We build steel handling equipment and rent mobile robots to warehouses and small factories.
We need a self-driving robot, with its own mesh cart, that fetches the cart, carries it to its place and sets it down.

1. Volume: 150 sets a year, each one robot and one cart. It is a middle-priced product.
2. Payload: 300 kg, the cart included.
3. While carried, the cart's wheels must clear the floor by at least 15 mm, so that door rails don't catch them. Picking up or setting down may take 15 s.
4. Speed: at least 1 m/s, loaded, on the level.
5. Running time: 12 hours on a charge. Our chargers are 48 V.
6. Floors are indoor concrete. A twist of 5 mm between the wheels must not cost it drive or brake grip.
7. Carrying its cart, it must pass a 1.2 m doorway, stay under 1.6 m high and turn on the spot within a 1.6 m circle.
8. The cart must hold two 600 x 400 mm crates side by side behind mesh. One person opens it by hand without tools. Set down, it stands on its own wheels.
9. It shares aisles with people. It must guard its path and both flanks, and have a stop button within reach at the front, the rear and each side. It needs a touchscreen, and a signal light that shows above the cart. Safety functions are to reach PL d.
10. If power fails, the load must stay up. One person must then be able to lower it and push the robot away.
11. Rented robots are repaired on site: two fitters with hand tools must reach the battery, drive wheels and electronics.
12. We are a sheet-metal and welding shop with a small machine room. Large moulds can't be paid for at this volume.

# The design

**What 300 kg asks of wheels and lift**

I estimate 100 kg for the robot and 52 kg for the cart, so the goods may weigh 248 kg and the wheels carry 400 kg. Speeding up or braking at 1 m/s² takes 400 N. Rolling resistance at 2 % adds about 80 N, so the drive needs 480 N. The lift raises the payload and about 30 kg of deck and mast: 330 x 9.81 = 3,240 N.

**Under the cart, not in front of it**

A tug with a drawbar is simpler, but it leaves the cart's wheels on the floor, where door rails catch them. The robot therefore goes underneath and lifts.

Its two drive wheels stand 350 apart at mid-length, so it turns about its own middle. The widest sweep is a cart caster pointing outward, 690 mm from the centre: a 1.38 m circle. The shell is 500 wide. Even with the cart's casters turned inward, 175 mm stays free on each side.

**Six wheels on three points**

Two drive wheels and four casters on a stiff frame would leave a drive wheel light on a twisted floor. Sprung drive wheels are the usual answer. At a friction of 0.5 they must press with 960 N together, but the empty robot weighs only 981 N, so its casters would barely touch.

Instead, each drive wheel shares a pivoting steel bogie with a front caster, and the two rear casters share a rocker. The frame rests on three pivots, so a twist changes no wheel's load, and grip grows with payload. A load centred on the cart puts 225/430 x 160/290 = 29 % of its weight on the drive wheels. Of 3,924 N that is 1,130 N, or 565 N of grip at 0.5, against the 480 N needed.

The rocker swings 1.5° each way, which is 340 x tan 1.5° = 8.9 mm between its casters. It is cut from 25 mm plate. With 205/430 x 3,924 = 1,870 N on its pivot, each end bends it by 935 N x 170 mm = 159 N m. Through the bore, where 2,380 mm³ remain, that gives 67 MPa; S235 this thick yields at 225.

The price is roll support. At the cart's centre the triangle between the bogies' wheels and the rocker's pivot reaches only 90 mm to each side.

**Drive modules**

Each wheel has a 400 W servo of 1.27 N m at 3,000 rpm and two spur stages, 27:108 and 15:75, together 20:1. About 24 N m reach the 160 mm wheel, so two wheels push with 600 N. At 150 rpm the robot runs at 1.26 m/s. The motors' 1.3 N m brakes hold 650 N.

The gears are case-hardened 16MnCr5, in a housing and cover milled from 6061. The left module is the right one turned half round, so all its pieces are shared and the motors lie side by side.

**Four screws instead of a scissor**

A scissor with 600 mm arms folded to 60 mm stands at 5.7°, and needs ten times the load to start: 32 kN. Four Tr18 x 4 screws need no such force. Their lead angle of 4.5° is under the friction angle of greased bronze on steel, about 6°, and so holds the load without power. One belt, toothed on both sides, ties them to a 200 W servo through a 20:1 worm gearbox. The drive is rated at 4,800 N and moves 10 mm/s.

Push tubes, 48 across, slide in acetal bushes and are the deck's only guides. The stroke is 120: 95 to reach the cart and 25 to lift it. A bellows covers the gap, and a pressure-sensitive edge guards against crushing.

**Finding and holding the cart**

A sprung pin enters a funnel under the cart. Its 20 mm tip finds the 56 mm mouth from up to 18 off centre. The 39.9 pin then sits in a 43 throat, so 1.5 of play remains each way. The cart's flat tray presses the pin down 24 of its 27. Four wedges straddle the deck with 2 per side and keep the cart square. There is a socket at each end, so the cart may stand either way round.

**The cart**

It is welded from steel tube and then galvanised, with 908 x 687 of flat tray and 919 x 665 between the posts. On the deck, its cross members overhang by about 225. With 490 N at each end that is 110 N m on 5,300 mm³, or 21 MPa of the tube's 235. The upper front panel lifts off its pins as the loading gate. The lower one then lifts out of two straps with slots open at the top; its screws there are left 0.5 slack, and thread lock holds them so. With the gate on, it meets the gate after 4 mm, while the slots hold it for 9.

**Seeing past the cart's legs**

Front and rear scanners look out at 175 and 178 above the floor. The robot's own shell hides the flanks from them, so two more stand in the front corners under the deck, where they also see ahead of the cart's front legs. Raising the deck moves the safety edge from 227 to 347, clear of their hoods at 259.

A safety controller reads the scanners, the edge and four stop buttons. It ramps the drives down, then cuts torque, contactors and brake supply. The mast carries the screen, and a beacon whose top is at 1,288.

**Power and leads**

A 48 V, 30 Ah lithium iron phosphate pack holds 1.44 kWh. A latching key frees all brakes from a small standby pack. A spanner on a hexagon under any lift screw then winds the deck down. Three leads rise to the deck in a loose bow inside the bellows, and motor leads have slack at the bogies.

**Making 150 a year**

Frame, bogies and brackets are laser-cut S235, bent and welded. Their pivots and threads are machined afterwards. The shell is ABS, its two halves vacuum-formed over one tool and trimmed at the seam, which avoids a large injection mould. The small console has three injection moulds, and the wheels' tread has a fourth. Most small shell fittings are printed in nylon powder, which needs no tool. Motors, drives, scanners, casters, screws, belt and battery are bought.

**Building and opening it**

The welded frame takes the rear equipment and rocker first, then screw units, belt and lift drive, then the drive modules. The front electronics and battery follow, then top plate, bellows, carrier, and the deck with its mast. The shell halves slide on endwise, each held by two screws. With the rear half off, the battery slides out to the left. The rear half covers the front one's screws, so it always comes off first. With the front half off too, the front electronics are open and a drive wheel comes away through the side plate by one screw. The servo drives and converters lie in the middle, under deck, carrier and top plate, which must come off first.

**Check against the brief**

- Payload 300 kg: met by calculation for centred goods in lift (4,800 N for 3,240), rocker and cross members; the bogies' strength must still be calculated, and a full-load test remains.
- Lift: met by calculation, 25 mm clear on a level floor, 12 s; clearance on a twisted floor is still to be tested. With one drive wheel 5 mm low, a front cart leg sinks 5 x 160/290 x 2 = 5.5 mm and 19.5 remain. A lift of 20 would leave only 14.5, so the cart's frame sits low enough on its posts for 25. The robot's own 65 and 75 mm casters still have to roll over the door rails: the buyer must give their height, and the push needed is to be worked out.
- Speed: met, 1.26 m/s.
- Running time: missed, and still to be tested. 1,440 Wh / 120 W is exactly 12 h, with no reserve, so an ageing pack misses it. Driving all day at 1 m/s, empty one way and loaded the other, takes more: 75 W for the devices, 12 W for the two added safety sensors, 50 W for rolling and a quarter on top for losses, or 171 W. The pack must grow to 60 Ah (2,880 x 0.8 / 171 = 13.5 h), and needs a bay twice as large. For 12 h that leaves 192 - 171 = 21 W, losses included, for the coils of brakes and contactors, the drives' logic and the controller board, which must be added up before the pack is chosen.
- 48 V: met in nominal voltage; whether the chargers' end voltage suits lithium iron phosphate is a question to the buyer, open until release.
- Floor twist: met, 8.9 mm.
- Doorway, height, turning: met, at 1.06 m with casters turned out, 1.41 m with the deck up, and 1.38 m.
- Crates, hand-opened gate, own wheels: met, with 800 x 600 of crates on 908 x 687. Over a fixed lower panel, crates would have to be lifted 730 mm high; with the panel out, they go in over the cart's front edge at 431 mm.
- Guarding: partly missed. With the deck up, each front leg casts a shadow of about 7° (an estimate). With it down, the corner scanners are covered and the bare robot's flanks are unguarded. It therefore drives with its deck up, and lowers it only to creep under carts: covered scanners report their fields as broken, and the safety controller then allows 0.1 m/s at most. With the deck up, a broken field must stop the robot, so the controller needs a safe sensor that shows when the deck is down; the lift's end switches reach only the controller board. Moving the deck takes 12 s and creeping 0.69 m another 7 s, which adds 19 s before each pick-up and after each set-down. If the brief's 15 s are to cover this too, they are missed: 19 + 12 = 31 s. The buyer hasn't yet said; if they are, the corner scanners need a place that the lowered deck leaves free. Even with the deck up, the bellows hides a strip beside the robot's rear half, wide enough for a foot, so each side needs a second safety sensor that sees both this strip and the leg's shadow, its place to be worked out.
- Stop buttons: all four sides have one, but reach is missed at the flanks and the rear. The flank buttons sit 172 mm high and about 250 mm inside the cart's edge; the rear one is only 134 mm up. The cart needs its own at hand height on all four sides, since it may stand either way round. As the deck lifts they plug into the safety controller, which may ignore an open plug only when a safe sensor shows that no cart is aboard.
- Screen and beacon: met; with the deck up the lens starts at 1,370, above the cart's 1,147.
- PL d: components are chosen for it; the whole is to be assessed.
- Power failure: load held; lowering and pushing to be tested.
- Service with hand tools: met for battery, drive wheels and front electronics; slow for servo drives and converters, which need the deck and top plate off; two fitters must still time this.
- Tooling: no large injection mould; the shell's forming tool, the four small moulds, outside gear cutting, hardening and galvanising, and so the price, are not costed, and must be before release.

Loading needs rules. Goods must have their centre within 80 mm of the centre line and not behind the cart's middle, so one heavy crate beside an empty one is not allowed at full load. Whether the buyer's goods permit this is unanswered; if not, the robot's wheels must stand wider apart. Curves are limited to 1 m/s², or 0.5 with goods off centre. High goods in the cart's front half leave almost no margin before full braking lifts the rear casters. Load cells at the push tubes must keep the robot from driving outside these limits, with the front limit worked out anew for high goods under full braking.

The two flank sensors, the safe sensor for the lowered deck, the cart's stop buttons with their plug and safe sensor, the load cells and the 60 Ah pack with its bay still have to be worked out. The model below has none of them yet, and all hold up its release.

design.py (build123d, millimetres) builds the pieces and their assembly, and ends with product, the parts list, where each made piece names the folder of its shop programs. Its other words: bodies: what moves as one, the first standing still; joins: how the copies of a body hold; joints: a tree, each at 0 in the pose drawn; stops: copies that meet at the end of a range; couples: gears, screws, belts and cables; followers: pushed along until they touch; rolls: how it runs on the floor; springs: their two ends; cables: drawn only; order: each copy with the way it comes from, and how far; show: about six seconds of the product at work; along: threaded on before the wire is fixed; slings: cloth or cord fast to two bodies; carries: the load of its use; yearly: how many are made in a year; spec: the ratings, loads, sizes and flows of such a product; drives: what moves each axis; tools: tool points with their payload. Part 1 of 6:

FILE: design.py
"""Under-ride lifting mobile robot, 300 kg, with mast and console, standing under its mesh cart."""

from functools import cache
from math import acos, atan2, cos, degrees, hypot, pi, radians, sin, tan
from re import findall

from build123d import *


# ---------------------------------------------------------------- Shell
BASE_W, BASE_L, BASE_R = 500, 800, 80
SHELL_Z, SHELL_TOP, SHELL_T = 40, 226, 3
SHELL_DRAFT = 1.5
BAND_PROUD, BAND_SLOPE, BAND_BLEND = 6, 32, 10
BAND_TOP, REAR_BAND_TOP, REAR_BAND_Y, BAND_RAMP = 114, 132, 120, 30
WINDOW_W, WINDOW_H, WINDOW_Z = 96, 26, 175
LIGHT_X, LIGHT_Y, LIGHT_Z = 132, 282, 204
LENS_INSET, LENS_T, LENS_SCREW_IN, LENS_SCREW_Z = 11, 3, 11, 214
LIGHT_CARRIER_Z, LIGHT_CARRIER_INSET = 190, 20.5
STRIP_END, STRIP_INSET, STRIP_W, STRIP_T = 20, 21.5, 8, 3
STOP_Y, STOP_Z, CUP_D, BUTTON_HOLE = 95, 172, 52, 22.3
HATCH_Y, HATCH_Z, HATCH_W, HATCH_H, HATCH_R = 215, 86, 126, 68, 6
HATCH_SCREWS = [(u * (HATCH_W / 2 - 9), v * (HATCH_H / 2 - 9)) for u in (-1, 1) for v in (-1, 1)]
RECESS_YS, RECESS_Z, RECESS_W, RECESS_H, RECESS_DEPTH = (190, 274), 168, 76, 32, 1
HATCH_FRAME_T, PILOT, CUP_HOLE = 6, 2.3, CUP_D + 1
DOCK_OPENING, DOCK_OPENING_Z, DOCK_Z = (280, 112, 6), 105, 75
REAR_OPENING, REAR_OPENING_Z, COWL_T = (164, 70, 6), 173, 1.5
SEAM_Y, SEAM_GAP = STOP_Y, 0.4  # the halves meet round the stop buttons
REST_Y, REST_W, REST_T, REST_LIP, GLUE_GAP = 300, 22, 7, 3.5, 0.2
SHELL_BLOCK, SHELL_BLOCK_FLOOR, SHELL_SCREW_X, SHELL_SCREW_Y, SHELL_SCREW_Z = (50, 20), 6, 132, SEAM_Y + 8, 93

# ---------------------------------------------------------------- Chassis
FLOOR_Z, FLOOR_T, FLOOR_END = 44, 5, 394
FLOOR_TOP = FLOOR_Z + FLOOR_T
FRAME_X, FRAME_Y, FRAME_T, FRAME_TOP = 230, 214, 4, 220
FRAME_BEND, FLANGE_W, END_FLANGE_X, SIDE_FLANGE_Y, RELIEF = 4, 30, 116, 72, 5
GUSSET_Y, HORN_ROOT, HORN_Y, HORN_Z, GREASE_WINDOW, GREASE_WINDOW_AT = 265, 236, 320, 86, (42, 52, 8), (181, 92)
TOP_T, TOP_INSET = 4, 15
TOP_Z = FRAME_TOP + TOP_T
END_FLANGE_SCREWS, END_FLANGE_Y = (-100, -35, 35, 100), 234
SIDE_FLANGE_SCREWS, SIDE_FLANGE_X = (-55, 55), 211
DOCK_FLANGE_SCREWS = [(u * 40, 362) for u in (-1, 1)]
TOP_SCREWS = [(x, v * END_FLANGE_Y) for v in (-1, 1) for x in END_FLANGE_SCREWS] + [(u * SIDE_FLANGE_X, y) for u in (-1, 1) for y in SIDE_FLANGE_SCREWS] + DOCK_FLANGE_SCREWS
CASTER_X, CASTER_Y, CASTER_H, CASTER_TRAIL = 170, 290, 100, 30
CASTER_TOP, CASTER_BOLTS, STUD_L = (85, 100), (60, 80), 16  # the EN 12532 top plate
SMALL_WHEEL_D, CASTER_WHEEL_W, TWIN_APART, CASTER_T = 75, 18, 21, 5
PLATE_T, PLATE_END = 6, 379
PLATE_TOP = CASTER_H + PLATE_T
BAY_X, BAY_FLANGE, BAY_SCREW_X, BAY_SCREWS = 94, 26, 111, 144
BAY_Y = (FRAME_Y + PLATE_END) / 2
WELL_R, WELL_X, WELL_STEP = 85, 148, (186, 155)
COVER_ROOM = 7  # from a gear cover to the floor plate's edge, past which the heads of its screws swing

# ---------------------------------------------------------------- Drive module
# Its own frame: origin on the axle, x away from the motor, y up, z along the axle from the robot's middle plane.
WHEEL_D, WHEEL_W, TRACK, RIM_D, RIM_BORE = 160, 50, 350, 140, 126
AXLE_Z = WHEEL_D / 2
FIRST_MODULE, PINION_TEETH, FIRST_TEETH = 1, 27, 108
LAST_MODULE, LAY_TEETH, LAST_TEETH, LAY_SHIFT = 1.25, 15, 75, 0.3
BACKLASH = 0.06
LAY_ANGLE, MOTOR_ANGLE = 160, 95
LAST_CENTRES = LAST_MODULE * (LAY_TEETH + LAST_TEETH) / 2
FIRST_CENTRES = FIRST_MODULE * (PINION_TEETH + FIRST_TEETH) / 2
LAY_AT = (LAST_CENTRES * cos(radians(LAY_ANGLE)), LAST_CENTRES * sin(radians(LAY_ANGLE)))
MOTOR_AT = (LAY_AT[0] + FIRST_CENTRES * cos(radians(MOTOR_ANGLE)), LAY_AT[1] + FIRST_CENTRES * sin(radians(MOTOR_ANGLE)))
MOTOR_FACE, COVER_T, HOUSING_T, HOUSING_FLOOR = 76, 12, 48, 12
HOUSING_Z = MOTOR_FACE + COVER_T
HOUSING_END = HOUSING_Z + HOUSING_T
HOUSING_MID, ROOM_END = HOUSING_Z + HOUSING_T / 2, HOUSING_END - HOUSING_FLOOR
LAST_ROOM, FIRST_ROOM, PINION_ROOM, HOUSING_WALL, MOTOR_BOSS = 49.5, 57, 20, 8.5, 64
SERVO_FLANGE, SERVO_PILOT, SERVO_CIRCLE, SERVO_SHAFT = 60, 50, 70, 14  # the standard 60 servo flange
SPIGOT_D, CARTRIDGE_CIRCLE, CARTRIDGE_FLANGE, CARTRIDGE_L = 62, 74, 7, 49
AXLE_D, AXLE_START, AXLE_COLLAR, HUB_Z, HUB_END = 25, 106, 164, 174, 198
AXLE_KEYS = ((115, 14), (186, 20))  # middle and length of the two DIN 6885 keys, 8 x 7
PINION_Z, FIRST_Z, LAY_PINION_Z, LAY_SEAT = 80, 89, 105, 15
KEY_W, KEY_DEPTH, KEY_REACH, AXLE_THREAD, PINION_HUB = 8, 4, 15.8, 17, 10
COVER_SEAT, COVER_THREAD, DOWEL_DEPTH = 8.3, 11, 8
SEAL_LAND, HUB_PLAY = 32, 0.03
PRESS, LAY_BEARING = 0.03, 27.98  # a 6001's seat, N7
ANVIL_WAY, END_CAP_T, END_CAP_PROUD, END_CAP_ROOM = 20, 4, 1, 24  # the anvil backs the layshaft's inner ring through this bore, which a cap then shuts
DIMPLE_D, DIMPLE_DEPTH, DIMPLE_ROWS, DIMPLE_COUNT = 6, 2, (-12, 12), 8

# ---------------------------------------------------------------- Bogies
# The pivot lies so far forward and so high that the rear casters stay down under the brakes, with the rated load in the tray's front half.
# The beam's frame: origin on the axle, x toward the rear, y up.
PIVOT_AT, PIVOT_D, PIVOT_R, BOGIE_SWING = (-130, 25), 16, 17, 4
PIVOT_Y, PIVOT_Z = PIVOT_AT[0], AXLE_Z + PIVOT_AT[1]
BOGIE_T, BOGIE_HUB, ARM_LOW, ARM_TOP, ARM_TIP, ARM_ROOM = 10, 46, 10, 60, 12, 4
BOGIE_FACE = HOUSING_END + BOGIE_T
BUSH_D, BUSH_L, BUSH_FLANGE, BUSH_PLAY = 20, 15, 1.5, 0.5
BRIDGE_L, BRIDGE_H, BRIDGE_RISE, CHEEK_T, CHEEK_R = 66, 30, 21, 8, 16
CHEEK_X = BOGIE_FACE + BRIDGE_L
LUG_XS = (BOGIE_FACE + BUSH_PLAY + BUSH_FLANGE, CHEEK_X - BUSH_PLAY - BUSH_FLANGE - BUSH_L)
PIVOT_PLAY, PIN_HEAD_T, PIN_SCREW_AT, PIN_WAY = 0.06, 3, (0, 12), 36
PAD_L, BEAM_WINDOW, BEAM_WINDOW_AT, LUG_R, LUG_TOE = CASTER_TOP[1] + 4, 46, (-82, 22), 15, 10
STOP_BAR, STOP_BAR_SCREWS = (46, 16), 34

# ---------------------------------------------------------------- Rocker
# Both rear casters share a beam that swings about the robot's length, so that the frame stands on three points: this pivot and the bogies' two.
# The beam's frame: origin on the pivot, x to the right, y up.
ROCKER_Y, ROCKER_Z, ROCKER_T, ROCKER_SWING, ROCKER_ROOM = 300, 90, 25, 1.5, 3
ROCKER_LOW, ROCKER_TOP, ROCKER_FLAT, ROCKER_KNEE, ROCKER_END = 14, 15, 8, 104, 186
CASTER_SEAT_X, CASTER_SEAT_CUT = 146, 1
REAR_CASTER_H, REAR_WHEEL_D, STEM_D, STEM_L = 84, 65, 12, 15
ROCKER_LUG_IN, ROCKER_LUG_FOOT, KEEL_W, KEEL_H = ROCKER_T / 2 + BUSH_PLAY + BUSH_FLANGE, 18, 10, 25
ROCKER_PIN_L, ROCKER_PIN_PLAY, PIN_GROOVE_D, PIN_GROOVE_W, SET_SCREW_L = 60, 0.03, 15, 6, 6

# ---------------------------------------------------------------- Lift
STROKE, OVERRUN, LIFT_RATIO = 120, 2, 20
SCREW_D, SCREW_LEAD, SCREW_X, SCREW_Y = 18, 4, 174, 170  # Tr18 x 4, which locks itself
BLOCK_Z, BLOCK_H, BLOCK_FLANGE, BLOCK_CIRCLE, BLOCK_D = 34, 23, 8, 55, 42
PULLEY_Z, PULLEY_H, PULLEY_TEETH, BELT_PITCH, BELT_T = BLOCK_Z + BLOCK_H, 22, 36, 5, 1.14  # HTD 5M
PULLEY_R = PULLEY_TEETH * BELT_PITCH / (2 * pi) - BELT_T / 2
BELT_Z, BELT_W, WAIST_X, WAIST_Y = 61.5, 15, 48, 147
NUT_Z, NUT_L, NUT_FLANGE, NUT_D, NUT_CIRCLE, NUT_FLOAT = 87, 35, 12, 28, 38, 0.5
TUBE_D, TUBE_BORE, SHOULDER_D = 48, 25, 6
SCREW_TOP = NUT_Z + NUT_L + STROKE + OVERRUN
GUIDE_D, GUIDE_PLAY, GUIDE_FLANGE_D, GUIDE_FLANGE, GUIDE_CIRCLE = 56, 0.3, 78, 6, 68
GUIDE_FLOAT, GUIDE_RELIEF, GUIDE_RING_T, THIN_WASHER_T = 0.75, (50.5, 8), 3, 0.8
HAND_HEXAGON, SCREW_FOOT = (8, 6), BLOCK_Z - 6.5
LIFT_DRIVE_AT, IDLERS = (-WAIST_X, -WAIST_Y), [(WAIST_X, -WAIST_Y), (WAIST_X, WAIST_Y), (-WAIST_X, WAIST_Y)]
IDLER_Z, IDLER_SLOT = 61, 10
LIFT_POSTS = [(u * 42, y) for u in (-1, 1) for y in (-30, 38)]
REDUCER_SCREWS = [(u * 27, v * 22) for u in (-1, 1) for v in (-1, 1)]
LIFT_PLATE_Z, LIFT_POST_D, WORM_AT = 88, 14, (30, 31.5)
SWITCH_Y, SWITCH_Z, SWITCH_GAP, BRACKET_T = 130, NUT_Z + 5, 1.8, 3
SWITCH_ZS = (SWITCH_Z, SWITCH_Z + STROKE - 10)
SWITCH_FEET = [(SCREW_X + u * 7, SWITCH_Y - 22) for u in (-1, 1)]

# ---------------------------------------------------------------- Carrier and deck
DECK_TOP, DECK_T, DECK_INSET, DECK_EDGE = 268, 12, 9, 4
DECK_Z = DECK_TOP - DECK_T
CARRIER_INSET, CARRIER_T, CARRIER_PLATE_T = 26, 2, 6
EDGE_Z, EDGE_BULB, EDGE_H, EDGE_INSET, EDGE_W = TOP_Z + OVERRUN + 1, 6, 9.5, 25, 6.5  # the safety edge under the band
CARRIER_Z, CARRIER_PLATE_Z = EDGE_Z + EDGE_BULB, DECK_Z - CARRIER_PLATE_T
BELLOWS_W, BELLOWS_L, BELLOWS_R, BELLOWS_DEPTH, BELLOWS_FOLDS, BELLOWS_T = 435, 714, 45, 14, 8, 0.4
BELLOWS_CHAMFER = 148  # its front corners give way to the corner scanners
CORNER_SCANNERS_AT, HOOD_WAY = [(u * (BASE_W / 2 - BASE_R), BASE_R - BASE_L / 2) for u in (1, -1)], 68
SLOT_W, SLOT_Z = 196, 238
VENT_W, VENT_H, VENT_PITCH, VENT_Z = 140, 14, 195, 245
PORT_XS, PORT_Z, PORT_W, PORT_H, PORT_DEPTH = (119, 151), 246, 24, 16, 12
DECK_SCREWS = [(u * 198, y) for u in (-1, 1) for y in (-272, -120, 0, 120, 215, 320)]
DECK_HOLES = [(u * x, v * y) for x, y in ((105, 240), (86, 98), (30, 32), (120, 66)) for u in (-1, 1) for v in (-1, 1)]
CAMERA, CAMERA_Y, LEAD_POCKET, LEAD_POCKET_Y = (48, 22, 11), 372, 7, 352
JUNCTION, JUNCTION_AT, JUNCTION_EARS = (100, 50, 22), (60, -262), 110
SEAT_SWITCH_AT, SEAT_SWITCH_D, SEAT_SWITCH_L = (-60, -140), 6.5, 22
DECK_POCKETS = [((CAMERA[0] + 8, 52, 7), LEAD_POCKET, [(0, -LEAD_POCKET_Y), (0, LEAD_POCKET_Y)]), ((88, 86, 7), LEAD_POCKET, [(120, -335)]),
                ((HOOD_WAY, HOOD_WAY, HOOD_WAY / 2), LEAD_POCKET, CORNER_SCANNERS_AT),
                ((TUBE_D + 4, TUBE_D + 4, TUBE_D / 2 + 2), 6, [(u * SCREW_X, v * SCREW_Y) for u in (-1, 1) for v in (-1, 1)])]
TOW_Y, TOW_D, TOW_TOP, TOW_FOOT = -185, 40, 352, (76, 52, 20)  # it passes 11 under the cart's beam
TOW_SCREW_X, TOW_TIP, TOW_TAPER, TOW_PLAY, TOW_TAIL, TOW_TRAVEL = 30, 20, 10, 0.1, 8, 27
TOW_BORE, TOW_BORE_TOP, CROSS_PIN_D, CROSS_PIN_L, CROSS_PIN_Z = 18, 70, 8, 50, 10  # heights above the deck
SPRING_D, SPRING_WIRE, SPRING_COILS, SPRING_FREE, SPRING_Z = 17, 1.4, 12.5, 70, 17  # 14 to 34 N over the 24 that a cart pushes it

# ---------------------------------------------------------------- Mast and console
MAST_W, MAST_D, MAST_T, MAST_FRONT, MAST_TOP = 115, 55, 2.5, -370, 1200
MAST_Y = MAST_FRONT + MAST_D / 2
FOOT_W, FOOT_D, FOOT_T, FOOT_SCREWS = 146, 84, 16, (124, 60)
MAST_Z = DECK_TOP + FOOT_T
HARNESS_AT, HARNESS_HOLE, LEAD_HOLE = (40, 10), 20, 10
SPIGOT_H, SPIGOT_T, MAST_SCREW_Y, MAST_SCREW_ZS = 157, 4, -15, (12, 141)
TUBE_PLAY, WELD_PLAY = 0.3, 0.2  # a side, between stock tube and what is bent to fit it, or cut and welded to it
PLUG_T, SPACER_H, CAP_T, CAP_SCREWS = 6, 10, 3, (88, 36)
CAP_Z = MAST_TOP + SPACER_H
BEACON_D, BEACON_BASE_H, BEACON_LENS_H, BEACON_SCREWS, ANTENNA_X = 64, 37, 38, 40, 39
CONSOLE_Z, CONSOLE_W, CONSOLE_H, CONSOLE_R, CONSOLE_LEAN = 622, 150, 202, 14, 15
CONSOLE_OUT, CONSOLE_D, CONSOLE_T, BEZEL_T = 103, 42, 3, 4
CONSOLE_DRAFT, DRAFT_ROOM = 1, 1
CONSOLE_FILLET, BOSS_FILLET = CONSOLE_T / 2, CONSOLE_T / 4  # in the mouldings' inside corners
POD_STEP = 1.2  # the lip lies so far under the housing, whose edge then clears the lip's root
GLASS_W, GLASS_H, GLASS_T, SCREEN_W, SCREEN_H = 138, 166, 2, 120, 146
BUTTON_X, BUTTON_Y, CONSOLE_BUTTON_L = 29, -30, 22
POD_W, POD_OUT, POD_LIP, POD_SLOPE, POD_TOP = 112, 88, 11, 30, 190
POD_WINDOW_W, POD_WINDOW_H, POD_WINDOW_AT = 72, 28, 38
POD_SEATS = {45: 55, 145: 30}  # height of each pair of screws, and how far their heads stand from the mast
POD_SCREWS = [(u * 32, z) for z in POD_SEATS for u in (-1, 1)]
CONSOLE_SCREWS = [(u * 64, z) for u in (-1, 1) for z in (15, CONSOLE_H - 15)]
POD_CABLE_Z, POD_OPENING = 95, (44, 104, 6, [(0, 88)])

# ---------------------------------------------------------------- Electrics
BATTERY_W, BATTERY_D, BATTERY_H, BATTERY_R, BATTERY_REBATE = 2 * (FRAME_X - FRAME_T), PLATE_END - FRAME_Y - 3, 109, 56, 22
BATTERY_Y, BATTERY_LUG, BATTERY_LUG_SCREWS, BATTERY_END_SCREW = PLATE_END - 1 - BATTERY_D / 2, 4, [(226, 94), (244, 94)], (232, 135)
CONNECTOR, CONNECTOR_AT, CONNECTOR_SCREWS, CONNECTOR_LEADS_Z = (60, 35, 20), (-48, 108.5), 50, 97
BLADE, BLADE_ZS = (10, 10, 1.5), (110, 114, 118, 122)
STANDBY_AT, STANDBY_EARS, RELAY_AT, RELAY_EARS = (-187, 112), 62, (-76, 255), 40
DRIVE_XS, DRIVE_Z, DRIVE_EARS = (-80, 0, 80), 158, 92
CONVERTERS, CONVERTER_EARS, CONVERTER_POST = [(-37, 0), (37, 0)], 120, 35
CONVERTER_Z = FLOOR_TOP + CONVERTER_POST
CONTACTORS, CONTACTOR_EARS, CONTACTOR_H = [(34, 255), (-34, 255)], 54, 38
RESISTOR_AT, RESISTOR_EARS = (83, 255), 54
FAN_AT, FAN_SCREWS, FAN_T, FILTER_T = (-85, 172), 50, 15, 9
TRAY_W, TRAY_D, TRAY_Y, TRAY_T = 248, 167, -299.5, 5
TRAY_TOP = CASTER_H + TRAY_T
TRAY_SCREWS = [(u * BAY_SCREW_X, -BAY_Y - BAY_SCREWS / 2) for u in (-1, 1)]
TRAY_WAY, TRAY_WAY_AT = (64, 32, 8), (-8, -238)
COMPUTER_AT, COMPUTER_EARS = (0, -310), (128, 76)
BOARD_AT, BOARD_W, BOARD_D, BOARD_R, BOARD_T, BOARD_HOLES, STANDOFF_H = (-82, -302), 110, 80, 3, 1.6, (102, 72), 8
RAIL_AT, RAIL_L, RAIL_SCREWS = (56, 164), 112, 102
SAFETY_CONTROLLER, SAFETY_X, TERMINALS, TERMINALS_X = (45, 99, 119), 78, (42, 78, 46), 33
SPEAKER_AT, SPEAKER_EARS, SPEAKER_EAR_T = (84, -351), 60, 4
SCANNER_W, SCANNER_H, SCANNER_NOSE, SCANNER_BASE_H, SCANNER_HOOD = 80, 95, 33, 55, 62
SCANNER_SCREWS = [(u * 28, y) for u in (-1, 1) for y in (-5, -23)]
SCANNER_BACK, SCANNER_BACK_SCREWS, SCANNER_PLUG_Z = SCANNER_W - SCANNER_NOSE, [(u * 28, z) for u in (-1, 1) for z in (26, 46)], 12
FRONT_SCANNER_Y, REAR_SCANNER_Z, CORNER_SCANNER_Z = -353, 108, FRAME_TOP - 1 - SCANNER_BASE_H
SHELF_X, SHELF_W, SHELF_T, SHELF_SCREWS, SHELF_SCREW_Z = 184, 36, 5, 18, 136
GUARD_W, GUARD_D, GUARD_FLANGE, GUARD_SCREW_X = 100, 89, 28, 68
BASE_GUARD, HOOD_GUARD = ((122, 160), (132, 150)), ((188, 206), (197,))  # heights of each hoop's edges, and of its screws
GUARD_SCREWS = [(u * GUARD_SCREW_X, z) for z in BASE_GUARD[1] + HOOD_GUARD[1] for u in (-1, 1)]
STOP_BOX, STOP_BOX_AT, STOP_BOX_SCREWS = (44, 40), (108, 134), [(u * 14, 12) for u in (-1, 1)]
HARNESS_WAY, HARNESS_SLOT = (36, 34, 6), (-25, -266)
CLAMP_AT, CLAMP_WAY, CLAMP_SCREWS, CLAMP_EAR = (20, 99), (27, 8.5), 48, 6
TRUNKS = {"control": 7, "data": 5, "radio": 3}  # the leads that rise and fall with the deck, and their diameters
LANES = {"display": (5, -4, 3, 244), "stop": (5, 5, 3, 244), "beacon": (4, -4, -4, 237), "start": (3, 1, -6, 237), "antenna": (3, 5, -4, 237),
         "camera": (3, 1, -1, 244)}  # the mast's leads: diameter, place in the deck's hole, height under it
LIGHT_WAYS_AT, LIGHT_NOTCH, DATA_WAY_AT = [(u * 216, 204) for u in (-1, 1)], (10, 8), (48, 90)
FRONT_WAY, FRONT_WAY_AT, REAR_WAY, REAR_WAY_AT = (48, 44, 8), (-27, 183), (150, 22, 8), (0, 90)
BOARD_PLUGS = {"supply": (38, 29), "computer": (-42, -14), "drives": (-36, 33), "lower switch": (-19, 33), "upper switch": (-2, 33), "console": (16, 33), "fan": (-42, 14),
               "front left": (-38, -33), "rear left": (-24, -33), "front right": (-6, -33), "rear right": (8, -33), "beacon": (24, -33), "relay": (39, -33)}
DOCK_STEPS, DOCK_Y, DOCK_PART_L = [(165, PLATE_TOP), (145, 166), (80, FRAME_TOP)], PLATE_END + FRAME_T, 40
CONTACTS_AT, CONTACTS_LEAD_AT, CONTACT_SCREWS, BUTTON_KEY = (0, 348), (-30, 326), 52, (3.2, 13)  # the keyway of IEC 60947-5-1
DOCK_PARTS = {"fuse": -25, "isolator": -75, "release": 75, "socket": 25}

# ---------------------------------------------------------------- Cart
CART_Y, CART_X, CART_HALF = 75, 477, 350
CART_Z = DECK_TOP + 95  # the stroke's other 25 lift the cart
POST, POST_T, POST_Z, POST_TOP, LEG_PLATE, LEG_PLATE_T = 35, 2, 98, 1105, 41, 10
POST_IN, POST_OUT, CART_FACE = CART_X - POST / 2, CART_X + POST / 2, CART_HALF + POST / 2
SLEEVE, SLEEVE_T, SLEEVE_Z, SLEEVE_TOP, SLEEVE_BOLTS, SLEEVE_HANG = 40, 2, 1003, 1120, (1014, 1047, 1093), 1102
BEAM_H, BEAM_W, BEAM_T, SIDE_RAIL_H, CROSS_Y = 60, 30, 2, 80, 215
FASCIA_H, FASCIA_T, FASCIA_BOLT_X, FASCIA_BOLT_ZS = 68, 2.5, 450, (CART_Z + 15, CART_Z + 51)
FASCIA_HOLE, DRAIN, FLAT_BAR_EDGE = 7, 10, 0.5
BAR, BAR_T, STILE_X = 20, 2, 442
LOWER_PANEL, UPPER_PANEL, WALL_PANEL = (445, 730), (734, 1055), (CART_Z + SIDE_RAIL_H, 1048)
MESH_PITCH, MESH_WIRE = 38, 2.5
HINGE_ZS, KNUCKLE_X, STRAP_Z, STRAP_H, STRAP_T, BARREL_D, GATE_SCREW_ZS = (970, 989), 471, 706, 18, 2.5, 12, (720, 744)
HINGE_BARREL, HINGE_OUT, HINGE_PIN, HINGE_PIN_L, HINGE_SET = 9, 7, 5, 15, 1.5
CART_TRAY_X, CART_TRAY_Y, CART_TRAY_T, CART_TRAY_RIM = 457, 345, 1.5, 28
CART_TRAY_SCREW_X, SOCKET_D, SOCKET_Z, SOCKET_H = 400, 60, CART_Z + 24, 35
SOCKET_THROAT, SOCKET_MOUTH, SOCKET_FUNNEL = TOW_D + 3, 56, 12
WEDGE_X, WEDGE_H, WEDGE_FLARE, WEDGE_T = BASE_W / 2 - DECK_INSET + 2, 22, 14, 8
PEG_D, PEG_T, PEG_L, GATE_PIN_D, GATE_HOLE, GATE_PIN_L, GATE_BLOCK_L = 15, 8, 42, 6, 6.6, 19, 20
GATE_SLOT, GATE_SLOT_DEPTH = GATE_HOLE + 5, 16
CART_TRAIL, CART_WHEEL_W = 14, 30
SIDE_WALL_X = POST_OUT - 2 - BAR / 2
SLEEVE_SHIFT = (SLEEVE - POST) / 2 - SLEEVE_T  # its two bolted faces lie on the post
SIDE_STILE_Y = CART_HALF - SLEEVE_SHIFT - SLEEVE / 2 - BAR / 2

# ---------------------------------------------------------------- Standard screws
PITCH = {3: 0.5, 4: 0.7, 5: 0.8, 6: 1, 8: 1.25, 10: 1.5, 12: 1.75}
CLEAR = {3: 3.4, 4: 4.5, 5: 5.5, 6: 6.6, 8: 9}
CAP_HEAD = {3: 5.5, 4: 7, 5: 8.5, 6: 10, 8: 13}
BUTTON_HEAD = {3: 5.7, 4: 7.6, 5: 9.5, 6: 10.5}
RIVET_NUT, WASHER_T = {5: 7, 6: 9}, 3  # holes for rivet nuts; DIN 7349 washers
LOCK_NUT = {6: (10, 5.2, 1.8), 8: (13, 6.8, 2.4)}  # ISO 7040: flats, thread, collar
SCREWS = {
    "Top plate screw, thread lock": "ISO10642 M4x8", "Harness clamp screw": "ISO4762 M5x16", "Shell screw": "ISO4762 M4x12",
    "Lens screw": "TAPPING 2.9x9.5", "Hatch screw": "TAPPING 2.9x9.5",
    "Cartridge screw, thread lock": "ISO4762 M5x25", "Gear cover screw, thread lock": "ISO4762 M4x20", "Drive motor screw, thread lock": "ISO4762 M5x16",
    "Pinion set screw, thread lock": "ISO4026 M4x5", "Wheel screw, thread lock": "ISO10642 M6x20", "Pivot pin screw, thread lock": "ISO7380 M4x10", "Stop bar screw, thread lock": "ISO4762 M5x10",
    "Rocker set screw, thread lock": f"ISO4026 M6x{SET_SCREW_L}",
    "Block screw, thread lock": "ISO4762 M5x12", "Stop disc screw, thread lock": "ISO10642 M5x16",
    "Idler screw": "ISO4762 M6x50", "Post top screw": "ISO10642 M6x16", "Post foot screw": "ISO4762 M6x16",
    "Reducer screw": "ISO7380 M6x16", "Lift motor screw": "ISO4762 M5x16", "Switch bracket screw, thread lock": "ISO4762 M4x8",
    "Guide bush screw, thread lock": "ISO4762 M4x16", "Push tube screw": "ISO4762 M5x16", "Junction box screw": "ISO4762 M4x8",
    "Deck screw": "ISO10642 M6x20", "Foot screw": "ISO10642 M8x20", "Tow foot screw": "ISO10642 M6x20", "Mast screw, thread lock": "ISO7380 M4x8", "Cap screw": "ISO7380 M4x20",
    "Beacon screw": "ISO7380 M4x8", "Lower pod screw": "ISO4762 M5x65", "Upper pod screw": "ISO4762 M5x40", "Console screw": "TAPPING 2.9x13",
    "Battery screw, thread lock": "ISO4762 M5x10", "Servo drive screw, thread lock": "ISO7380 M4x8", "Floor part screw": "ISO4762 M4x8",
    "Fan screw": "ISO7380 M4x30", "Tray screw, thread lock": "ISO7380 M4x10", "Speaker screw": "ISO7380 M4x8", "Rail screw, thread lock": "ISO7380 M4x6", "Board screw": "ISO4762 M3x6",
    "Scanner screw, thread lock": "ISO7380 M4x10", "Dock panel screw, thread lock": "ISO10642 M4x10", "Contact screw": "ISO4762 M4x10", "Connector screw": "ISO4762 M4x25",
    "Scanner bracket screw, thread lock": "ISO4762 M5x10", "Guard screw, thread lock": "ISO4762 M5x8",
    "Cart bolt, thread lock": "ISO7380 M6x16", "Panel screw, thread lock": "ISO7380 M5x12", "Gate screw, thread lock": "ISO7380 M5x6", "Strap pin": "ISO7380 M6x45",
}


# ================================================================ Features that many pieces share
UP, DOWN, LEFT, RIGHT, FORE, AFT = (0, 0, 1), (0, 0, -1), (-1, 0, 0), (1, 0, 0), (0, -1, 0), (0, 1, 0)
CUT = Mode.SUBTRACT


def facing(origin, way):
    """A place whose z points the given way."""
    return Plane(origin=origin, z_dir=way).location


def upright(origin, way):
    """A place on a wall: z points the given way, y up."""
    return Plane(origin, Vector(UP).cross(Vector(way)), way).location


def level(z, spots, way=UP):
    return [facing((x, y, z), way) for x, y in spots]


def corners(x, y):
    """Four spots at (+-x, +-y), anticlockwise from the front left."""
    return [(-x, -y), (x, -y), (x, y), (-x, y)]


def pattern(w, d, at=(0, 0)):
    return [(at[0] + x, at[1] + y) for x, y in corners(w / 2, d / 2)]


def pair(apart, at=(0, 0), along="y"):
    return [(at[0] + u * apart / 2 * (along == "x"), at[1] + u * apart / 2 * (along == "y")) for u in (-1, 1)]


def polar(radius, angle, at=(0, 0)):
    return (at[0] + radius * cos(radians(angle)), at[1] + radius * sin(radians(angle)))


def circle_of(d, count, start=45, at=(0, 0)):
    return [polar(d / 2, start + 360 * k / count, at) for k in range(count)]


def block(xs, ys, zs, mode=Mode.ADD):
    with Locations((min(xs), min(ys), min(zs))):
        Box(abs(xs[1] - xs[0]), abs(ys[1] - ys[0]), abs(zs[1] - zs[0]), align=Align.MIN, mode=mode)


def barrel(d, z0, z1, places=(Location(),), mode=Mode.ADD):
    """A round boss, or with CUT a bore, from z0 to z1 along each place's z."""
    with Locations(*[place * Pos(0, 0, (z0 + z1) / 2) for place in places]):
        Cylinder(d / 2, abs(z1 - z0), mode=mode)


def turning_section(points):
    with BuildSketch(Plane.XZ) as section:
        Polygon(*points, align=None)
    return section.sketch


def turned(points, mode=Mode.ADD):
    """Revolves (radius, z) points about z."""
    revolve(turning_section(points), Axis.Z, mode=mode)


def drill(places, points):
    tool = Solid.revolve(Face(Wire.make_polygon([(r, 0, z) for r, z in points])), 360, Axis.Z)
    with Locations(*places):
        add(tool, mode=CUT)


def holes(places, d, depth):
    barrel(d, -depth, 0, places, CUT)


def lead_ins(places, d):
    drill(places, [(0, 0), (d / 2 + 0.5, 0), (d / 2, -0.5), (0, -0.5)])


def blind_threads(places, size, depth):
    """Tapped so deep, and drilled two pitches further."""
    core, floor = round((size - PITCH[size]) * 20) / 40, depth + 2 * PITCH[size]
    drill(places, [(0, 0), (size / 2, 0), (size / 2, -depth), (core, -depth), (core, -floor), (0, -floor - core * tan(radians(31)))])


def countersunk(places, size, depth):
    """Clearance holes for ISO 10642 heads."""
    head, bore = 1.12 * size, CLEAR[size] / 2
    drill(places, [(0, 0), (head, 0), (bore, bore - head), (bore, -depth), (0, -depth)])


def base_outline(inset, z=0):
    """The base's outline, drawn in by inset."""
    with BuildSketch(Plane.XY.offset(z)) as outline:
        RectangleRounded(BASE_W - 2 * inset, BASE_L - 2 * inset, BASE_R - inset)
    return outline.sketch


def folded(plane, points, thickness, radius, side=Side.LEFT):
    """The section of a bent sheet: points run along its outside, radius is the inside one."""
    with BuildSketch(plane) as section:
        with BuildLine():
            FilletPolyline(*points, radius=radius + thickness)
            offset(amount=thickness, side=side, kind=Kind.INTERSECTION)
        make_face()
    return section.sketch


def hull_of(circles):
    """The outline that wraps (x, y, r) circles, given anticlockwise; a negative r is passed on the other side."""
    ways = []
    for (x0, y0, r0), (x1, y1, r1) in zip(circles, circles[1:] + circles[:1]):
        ways.append(degrees(atan2(y1 - y0, x1 - x0) - acos((r0 - r1) / hypot(x1 - x0, y1 - y0))))
    with BuildSketch() as outline:
        with BuildLine():
            for k, (x, y, r) in enumerate(circles):
                come, go, (x1, y1, r1) = ways[k - 1], ways[k], circles[(k + 1) % len(circles)]
                wrap = (go - come) % 360 if r > 0 else -((come - go) % 360)
                ThreePointArc(*[polar(r, come + wrap * f, (x, y)) for f in (0, 0.5, 1)])
                Line(polar(r, go, (x, y)), polar(r1, go, (x1, y1)))
        make_face()
    return outline.sketch


def involute_teeth(module, teeth, shift, z):
    """A 20 degree spur gear's outline, with a tooth on +x."""
    pressure, pitch = radians(20), module * teeth / 2
    base, tip, root = pitch * cos(pressure), pitch + module * (1 + shift), pitch - module * (1.25 - shift)
    thick = module * (pi / 2 + 2 * shift * tan(pressure)) - BACKLASH

    def half(r):
        roll = acos(min(base / r, 1))
        return degrees(thick / (2 * pitch) + tan(pressure) - pressure - tan(roll) + roll)

    foot = max(base, root)
    flank = [foot, foot + 0.4 * (tip - foot), tip]
    edges = []
    for k in range(teeth):
        at, step = 360 * k / teeth, 360 / teeth
        edges += [Edge.make_three_point_arc(*[polar(r, at + u * half(r)) for r in flank]) for u in (-1, 1)]
        edges.append(Edge.make_three_point_arc(*[polar(tip, at + u * half(tip)) for u in (-1, 0, 1)]))
        edges.append(Edge.make_three_point_arc(*[polar(root, at + a) for a in (half(foot), step / 2, step - half(foot))]))
        if foot > root:
            edges += [Edge.make_line(polar(root, at + u * half(foot)), polar(foot, at + u * half(foot))) for u in (-1, 1)]
    return Pos(0, 0, z) * Face(Wire(edges))


def box_section(w, h, wall, z=0):
    with BuildSketch(Plane.XY.offset(z)) as section:
        RectangleRounded(w, h, wall + 0.5)
        RectangleRounded(w - 2 * wall, h - 2 * wall, 0.5, mode=CUT)
    return section.sketch


def rounded(plane, w, h, r, spots=((0, 0),)):
    with BuildSketch(plane) as outline:
        with Locations(*spots):
            if r < min(w, h) / 2:
                RectangleRounded(w, h, r)
            elif w == h:
                Circle(r)
            else:
                SlotOverall(max(w, h), min(w, h), rotation=90 * (h > w))
    return outline.sketch


def hexagon(across, z):
    with BuildSketch(Plane.XY.offset(z)) as outline:
        RegularPolygon(across / 2, 6, major_radius=False)
    return outline.sketch


# ================================================================ Standard parts
@cache
def make_screw(name):
    standard, size = SCREWS[name].split()
    d, length = map(float, size.lstrip("M").split("x"))
    r, lead = d / 2, min(0.12 * d, 0.6)
    shank = [(0, -length), (r - lead, -length), (r, lead - length)]
    with BuildPart() as screw:
        if standard == "ISO4762":
            head, top = CAP_HEAD[d] / 2, d
            turned(shank + [(r, 0), (head, 0), (head, 0.9 * d), (0.9 * head, d), (0, d)])
        elif standard == "ISO7380":
            head, top = BUTTON_HEAD[d] / 2, 0.55 * d
            with BuildSketch(Plane.XZ):
                with BuildLine():
                    Polyline((0.4 * head, top), (0, top), *shank, (r, 0), (head, 0), (head, 0.15 * top))
                    ThreePointArc((head, 0.15 * top), (0.75 * head, 0.68 * top), (0.4 * head, top))
                make_face()
            revolve(axis=Axis.Z)
        elif standard == "ISO10642":
            top = 0
            turned(shank + [(r, -0.62 * d), (1.12 * d, 0), (0, 0)])
        elif standard == "ISO4026":
            top = 0
            turned(shank + [(r, 0), (0, 0)])
        else:
            turned([(0, -length), (0.3, -length), (r, 0.8 * d - length), (r, 0), (2.75, 0), (2.75, 1.4), (1.8, 2.4), (0, 2.4)])
            block((-1.3, 1.3), (-0.3, 0.3), (1.2, 2.4), CUT)
            block((-0.3, 0.3), (-1.3, 1.3), (1.2, 2.4), CUT)
        if standard != "TAPPING":
            extrude(hexagon(d * (0.8 if standard == "ISO4762" else 0.5 if standard == "ISO4026" else 0.6), top), -d * (0.55 if standard == "ISO4762" else 0.35), mode=CUT)
    return screw.part


@cache
def make_ring(bore, outside, width):
    """Bearing rings, washers, seals and spacers."""
    with BuildPart() as ring:
        turned([(bore / 2, 0), (outside / 2, 0), (outside / 2, width), (bore / 2, width)])
    return ring.part


@cache
def make_outer_ring(inner, outside, width):
    """A bearing's outer ring with its balls and seals, which stand back from its faces."""
    land, seal = outside / 2 - (outside - inner) / 4, inner / 2 + 0.05
    with BuildPart() as ring:
        turned([(seal, 0.3), (land, 0.3), (land, 0), (outside / 2, 0), (outside / 2, width), (land, width), (land, width - 0.3), (seal, width - 0.3)])
    return ring.part


@cache
def make_nut(bore, across, height, collar=0):
    with BuildPart() as nut:
        extrude(hexagon(across, 0), height)
        if collar:
            turned([(0, height), (0.47 * across, height), (0.4 * across, height + collar), (0, height + collar)])
        barrel(bore, 0, height + collar, mode=CUT)
    return nut.part


def make_lock_nut(size):
    return make_nut(size, *LOCK_NUT[size])


@cache
def make_rivet_nut(size):
    """Its flush head is z = 0; the thread begins behind the part that bulges."""
    with BuildPart() as nut:
        barrel(RIVET_NUT[size], -2 * size, 0)
        barrel(size, -2 * size, 0, mode=CUT)
        barrel(size + 0.3, 1 - size, 0, mode=CUT)
    return nut.part


@cache
def make_weld_stud():
    with BuildPart() as stud:
        turned([(0, 0), (4, 0), (4, STUD_L - 0.6), (3.4, STUD_L), (0, STUD_L)])
    return stud.part


@cache
def make_shoulder_screw():
    """ISO 7379, shoulder 6 x 12, thread M5."""
    r, end = SHOULDER_D / 2, -NUT_FLANGE - 9.5
    with BuildPart() as screw:
        turned([(0, end), (1.9, end), (2.5, end + 0.6), (2.5, -NUT_FLANGE), (r, -NUT_FLANGE), (r, 0), (5, 0), (5, 4), (4.5, 4.5), (0, 4.5)])
        extrude(hexagon(3, 4.5), -2.5, mode=CUT)
    return screw.part


@cache
def make_key(length):
    with BuildPart() as key:
        extrude(rounded(Plane.YZ, 8, length, 4), 7)
    return key.part


@cache
def make_dowel(d, length):
    r, lead = d / 2, 0.1 * d
    with BuildPart() as dowel:
        turned([(0, 0), (r - lead, 0), (r, lead), (r, length - lead), (r - lead, length), (0, length)])
    return dowel.part


def round_way(d):
    return d, d, d / 2


@cache
def make_grommet(w, h, r, wall):
    """Lines a cable way of these sizes; its flange lies on z = 0."""
    with BuildPart() as grommet:
        extrude(rounded(Plane.XY, w + 3, h + 3, r + 1.5), 1.5)
        extrude(rounded(Plane.XY, w, h, r), -wall - 0.5)
        extrude(rounded(Plane.XY, w - 2.4, h - 2.4, r - 1.2), wall + 2, both=True, mode=CUT)
    return grommet.part


@cache
def make_tube_plug(side, wall):
    with BuildPart() as plug:
        extrude(rounded(Plane.XY, side, side, wall + 0.5), 1.5)
        extrude(rounded(Plane.XY, side - 2 * wall + 0.06, side - 2 * wall + 0.06, 1), -6)
    return plug.part


# ================================================================ Shell
def shell_inset(z, above_band=False):
    return (z - SHELL_Z) * tan(radians(SHELL_DRAFT)) + BAND_PROUD * above_band


def shell_face(side, along, z, above_band):
    """The plane of one of the shell's walls, with its origin on the outside."""
    way, lean = Vector(side), radians(SHELL_DRAFT)
    across, out = Vector(UP).cross(way), (BASE_W if way.X else BASE_L) / 2 - shell_inset(z, above_band)
    return Plane(way * out + across * along + Vector(0, 0, z), across, way * cos(lean) + Vector(0, 0, sin(lean)))


def shell_openings(side):
    """Name, plane, sizes and depth of what is routed into a wall."""
    def plumb(along, z, above_band):
        face = shell_face(side, along, z, above_band)
        return Plane(face.origin, face.x_dir, side)

    through = SHELL_T + 2
    if side == FORE:
        return [("window", plumb(0, WINDOW_Z, True), (WINDOW_W, WINDOW_H, WINDOW_H / 2), through)]
    if side == AFT:
        return [("dock opening", plumb(0, DOCK_OPENING_Z, False), DOCK_OPENING, through + BAND_PROUD), ("scanner opening", plumb(0, REAR_OPENING_Z, False), REAR_OPENING, through + BAND_PROUD)]
    stop = ("stop button hole", plumb(side[0] * STOP_Y, STOP_Z, True), round_way(CUP_HOLE), through)
    if side == LEFT:
        return [stop]
    return [("hatch opening", plumb(HATCH_Y, HATCH_Z, False), (HATCH_W, HATCH_H, HATCH_R), through), stop,
            *[("recess", plumb(y, RECESS_Z, True), (RECESS_W, RECESS_H, HATCH_R), RECESS_DEPTH) for y in RECESS_YS]]

def shell_body(wall, bottom, top):
    """All that lies within the shell's outside, or with wall within its inside."""
    def step(z):
        start = shell_inset(z) + wall / cos(radians(BAND_SLOPE)) - (z - bottom) * tan(radians(BAND_SLOPE))
        return extrude(base_outline(start, bottom), z + 20 - bottom, taper=BAND_SLOPE, mode=Mode.PRIVATE)

    with BuildPart() as body:
        add(step(REAR_BAND_TOP))
        split(bisect_by=Plane((0, REAR_BAND_Y - 20, 0), z_dir=AFT))
        for u in (-1, 1):
            ramp = Plane((u * (BASE_W / 2 - shell_inset(BAND_TOP)), REAR_BAND_Y, BAND_TOP), z_dir=(-u / tan(radians(BAND_SLOPE)), tan(radians(BAND_RAMP)), -1))
            split(bisect_by=ramp.offset(wall))
        add(step(BAND_TOP))
        extrude(base_outline(shell_inset(bottom) + wall, bottom), top - bottom, taper=SHELL_DRAFT, mode=Mode.INTERSECT)
        extrude(base_outline(shell_inset(bottom, True) + wall, bottom), top - bottom, taper=SHELL_DRAFT)
        slope_edges = [edge for face in body.faces() if 0.3 < face.normal_at().Z < 0.7 for edge in face.edges()]
        fillet([edge for edge in slope_edges if sum(edge.is_same(other) for other in slope_edges) == 1], BAND_BLEND)
    return body.part


@cache
def whole_shell():
    with BuildPart() as shell:
        add(shell_body(0, SHELL_Z, SHELL_TOP))
        add(shell_body(SHELL_T, SHELL_Z - 1, SHELL_TOP + 1), mode=CUT)
        for u, v in corners(1, 1):
            block((u * LIGHT_X, u * BASE_W), (v * LIGHT_Y, v * BASE_L), (LIGHT_Z, SHELL_TOP), CUT)
        for side in (FORE, AFT, RIGHT, LEFT):
            for _, plane, sizes, depth in shell_openings(side):
                extrude(rounded(plane.offset(3), *sizes), -depth - 3, mode=CUT)
    return shell.part


def shell_half(v):
    """Each half carries no wires, and slides off endwise: the rear one (1) for the battery, then the front one (-1) for electronics and drive wheels."""
    with BuildPart() as half:
        add(whole_shell())
        split(bisect_by=Plane((0, SEAM_Y + v * SEAM_GAP / 2, 0), z_dir=(0, v, 0)))
    return half.part


def make_front_shell():
    return shell_half(-1)


def make_rear_shell():
    return shell_half(1)


def corner_quarter(x, y):
    block((x, BASE_W), (y, BASE_L), (0, SHELL_TOP), Mode.INTERSECT)


def lens_screws():
    return [facing((LIGHT_X + LENS_SCREW_IN, BASE_L / 2 - LENS_INSET, LENS_SCREW_Z), AFT), facing((BASE_W / 2 - LENS_INSET, LIGHT_Y + LENS_SCREW_IN, LENS_SCREW_Z), RIGHT)]


@cache
def make_corner_lens():
    with BuildPart() as lens:
        extrude(base_outline(LENS_INSET, LIGHT_Z + 0.5), SHELL_TOP - LIGHT_Z - 0.5)
        extrude(base_outline(LENS_INSET + LENS_T, LIGHT_Z), SHELL_TOP - LIGHT_Z, mode=CUT)
        corner_quarter(LIGHT_X + 0.5, LIGHT_Y + 0.5)
        holes(lens_screws(), CLEAR[3], LENS_T)
    return lens.part


@cache
def make_light_carrier():
    with BuildPart() as carrier:
        extrude(base_outline(shell_inset(LIGHT_CARRIER_Z, True) + SHELL_T + 0.1, LIGHT_CARRIER_Z), LIGHT_Z - LIGHT_CARRIER_Z, taper=SHELL_DRAFT)
        extrude(base_outline(LENS_INSET + LENS_T, LIGHT_Z), FRAME_TOP - 0.5 - LIGHT_Z)
        extrude(base_outline(LIGHT_CARRIER_INSET, LIGHT_CARRIER_Z), FRAME_TOP - LIGHT_CARRIER_Z, mode=CUT)
        corner_quarter(LIGHT_X + 2, LIGHT_Y + 2)
        block((LIGHT_X + STRIP_END, BASE_W), (LIGHT_Y + STRIP_END, BASE_L), (LIGHT_Z, SHELL_TOP), CUT)
        holes(lens_screws(), PILOT, 12)
    return carrier.part


@cache
def make_light_strip():
    """Sticks under the top plate's corner, and shines outward on the lens."""
    with BuildPart() as strip:
        extrude(base_outline(STRIP_INSET, FRAME_TOP), -STRIP_T)
        extrude(base_outline(STRIP_INSET + STRIP_W, FRAME_TOP), -STRIP_T, mode=CUT)
        corner_quarter(LIGHT_X + STRIP_END, LIGHT_Y + STRIP_END)
    return strip.part


@cache
def make_scanner_cowl():
    """Lines the front window as far as the scanner's hood; z = 0 is the shell's outside."""
    w, h, depth = WINDOW_W - GLUE_GAP, WINDOW_H - GLUE_GAP, FRONT_SCANNER_Y + BASE_L / 2 - shell_inset(WINDOW_Z, True)
    with BuildPart() as cowl:
        extrude(rounded(Plane.XY, w, h, h / 2), -depth)
        extrude(rounded(Plane.XY, w - 2 * COWL_T, h - 2 * COWL_T, h / 2), COWL_T - depth, mode=CUT)
        barrel(SCANNER_HOOD + 2, -h, h, [facing((0, 0, -depth), AFT)], CUT)
    return cowl.part


@cache
def make_window(w, h):
    with BuildPart() as window:
        extrude(rounded(Plane.XY, w - 0.3, h - 0.4, h / 2), -SHELL_T)
    return window.part


@cache
def make_hatch():
    with BuildPart() as hatch:
        extrude(rounded(Plane.XY, HATCH_W - 1.5, HATCH_H - 1.5, HATCH_R - 0.75), -SHELL_T)
        holes(level(0, HATCH_SCREWS), CLEAR[3], SHELL_T)
    return hatch.part


@cache
def make_hatch_frame():
    with BuildPart() as frame:
        extrude(rounded(Plane.XY, HATCH_W + 12, HATCH_H + 8, HATCH_R), -HATCH_FRAME_T)
        extrude(rounded(Plane.XY, HATCH_W - 32, HATCH_H - 12, HATCH_R), -HATCH_FRAME_T, mode=CUT)
        holes(level(0, HATCH_SCREWS), PILOT, HATCH_FRAME_T)
    return frame.part


def glue_face(z, seat=BASE_W / 2 - FRAME_X):
    """How far the glued face of a block lies outside its seat on the frame, which is so far inside the base's outline."""
    return seat - shell_inset(z) - SHELL_T - GLUE_GAP


@cache
def make_shell_rest():
    """Slides along the side plate's horn, and carries the shell's end."""
    with BuildPart() as rest:
        with BuildSketch(Plane.XZ):
            Polygon((-REST_LIP, 0), (1, 0), (1, -18), (glue_face(PLATE_TOP - 18), -18), (glue_face(PLATE_TOP), 0), (8, REST_T), (-REST_LIP, REST_T), align=None)
        extrude(amount=REST_W / 2, both=True)
    return rest.part


@cache
def make_shell_block(height, seat):
    """Screwed on from the side or the rear, so high above the floor; z = 0 lies on the frame."""
    w, h = SHELL_BLOCK
    with BuildPart() as piece:
        with BuildSketch(Plane.YZ):
            Polygon((-h / 2, 0), (h / 2, 0), (h / 2, glue_face(height + h / 2, seat)), (-h / 2, glue_face(height - h / 2, seat)), align=None)
        extrude(amount=w / 2, both=True)
        barrel(CLEAR[4] + 0.5, 0, SHELL_BLOCK_FLOOR, mode=CUT)
        barrel(CAP_HEAD[4] + 2, SHELL_BLOCK_FLOOR, h, mode=CUT)
    return piece.part


@cache
def make_stop_cup():
    depth = BASE_W / 2 - shell_inset(STOP_Z, True) - FRAME_X
    bore, mouth, rim = BUTTON_HOLE / 2, CUP_D / 2 - 2, CUP_D / 2
    with BuildPart() as cup:
        turned([(bore, 0), (rim, 0), (rim, round(depth)), (mouth, round(depth)), (mouth - 4, 2), (bore, 2)])
    return cup.part


# ================================================================ Carrier and deck
@cache
def make_carrier_band():
    height = DECK_Z - CARRIER_Z
    with BuildPart() as band:
        extrude(base_outline(CARRIER_INSET), height)
        extrude(base_outline(CARRIER_INSET + CARRIER_T), height, mode=CUT)
        block((-SLOT_W / 2, SLOT_W / 2), (-BASE_L / 2, BASE_L / 2), (SLOT_Z - CARRIER_Z, height), CUT)
        extrude(rounded(Plane.YZ, VENT_W, VENT_H, 2, [(k * VENT_PITCH, VENT_Z - CARRIER_Z) for k in (-1, 0, 1)]), BASE_W / 2, both=True, mode=CUT)
        extrude(rounded(Plane.XZ, PORT_W, PORT_H - 4, 2, [(x, PORT_Z - CARRIER_Z) for x in PORT_XS]), BASE_L / 2, mode=CUT)
        block((-0.25, 0.25), (0, BASE_L / 2), (0, height), CUT)  # welded seam
    return band.part


@cache
def make_safety_edge():
    with BuildPart() as edge:
        extrude(base_outline(EDGE_INSET), EDGE_H)
        extrude(base_outline(EDGE_INSET + EDGE_W), EDGE_H, mode=CUT)
        fillet(edge.edges().group_by(Axis.Z)[0], 2.5)
        with BuildSketch(Plane.XY.offset(EDGE_BULB)):
            add(base_outline(CARRIER_INSET))
            add(base_outline(CARRIER_INSET + CARRIER_T), mode=CUT)
        extrude(amount=EDGE_H, mode=CUT)
    return edge.part


def bellows_outline(inset=0):
    x, y = BELLOWS_W / 2, BELLOWS_L / 2
    with BuildSketch() as outline:
        Polygon((x, y), (-x, y), (-x, BELLOWS_CHAMFER - y), (BELLOWS_CHAMFER - x, -y), (x - BELLOWS_CHAMFER, -y), (x, BELLOWS_CHAMFER - y), align=None)
        fillet(outline.vertices(), BELLOWS_R)
        if inset:
            offset(amount=-inset)
    return outline.sketch


@cache
def make_bellows():
    """Closes the gap under the carrier over the whole stroke."""
    outside, inside, t, height = BELLOWS_W / 2, BELLOWS_W / 2 - BELLOWS_DEPTH, BELLOWS_T, CARRIER_PLATE_Z - TOP_Z
    folds = [(outside - (BELLOWS_DEPTH - 3) * (k % 2), t + (height - 2 * t) * k / (2 * BELLOWS_FOLDS)) for k in range(2 * BELLOWS_FOLDS + 1)]
    with BuildPart() as bellows:
        with BuildSketch(Plane.XZ):
            Polygon((inside, 0), (outside, 0), *folds, (outside, height), (inside, height), (inside, height - t), *[(x - 3, z) for x, z in reversed(folds)], (inside, t), align=None)
        sweep(path=bellows_outline().wire())
    return bellows.part


@cache
def make_carrier_plate():
    top, seat, ports = CARRIER_PLATE_T, BELLOWS_L / 2, sum(PORT_XS) / 2
    with BuildPart() as plate:
        extrude(base_outline(CARRIER_INSET + CARRIER_T + 0.2), top)
        extrude(rounded(Plane.XY, 280, BELLOWS_L, 10) & bellows_outline(BELLOWS_DEPTH + 2), top, dir=UP, mode=CUT)
        holes(level(top, CORNER_SCANNERS_AT), HOOD_WAY, top)
        extrude(rounded(Plane.XY, SLOT_W, 60, 4, pair(2 * seat + 62)), top, mode=CUT)
        extrude(rounded(Plane.XY, 100, 60, 4, [(ports - 15, -seat - 33)]), top, mode=CUT)
        for spot in corners(SCREW_X, SCREW_Y):
            holes(level(top, [spot]), TUBE_BORE + 1, top)
            holes(level(top, circle_of(NUT_CIRCLE, 4, at=spot)), CLEAR[5], top)
        holes(level(top, DECK_SCREWS), 6, top)
    return plate.part


def foot_screws():
    return pattern(*FOOT_SCREWS, (0, MAST_Y))


def tow_foot_screws():
    return pair(2 * TOW_SCREW_X, (0, TOW_Y), "x")
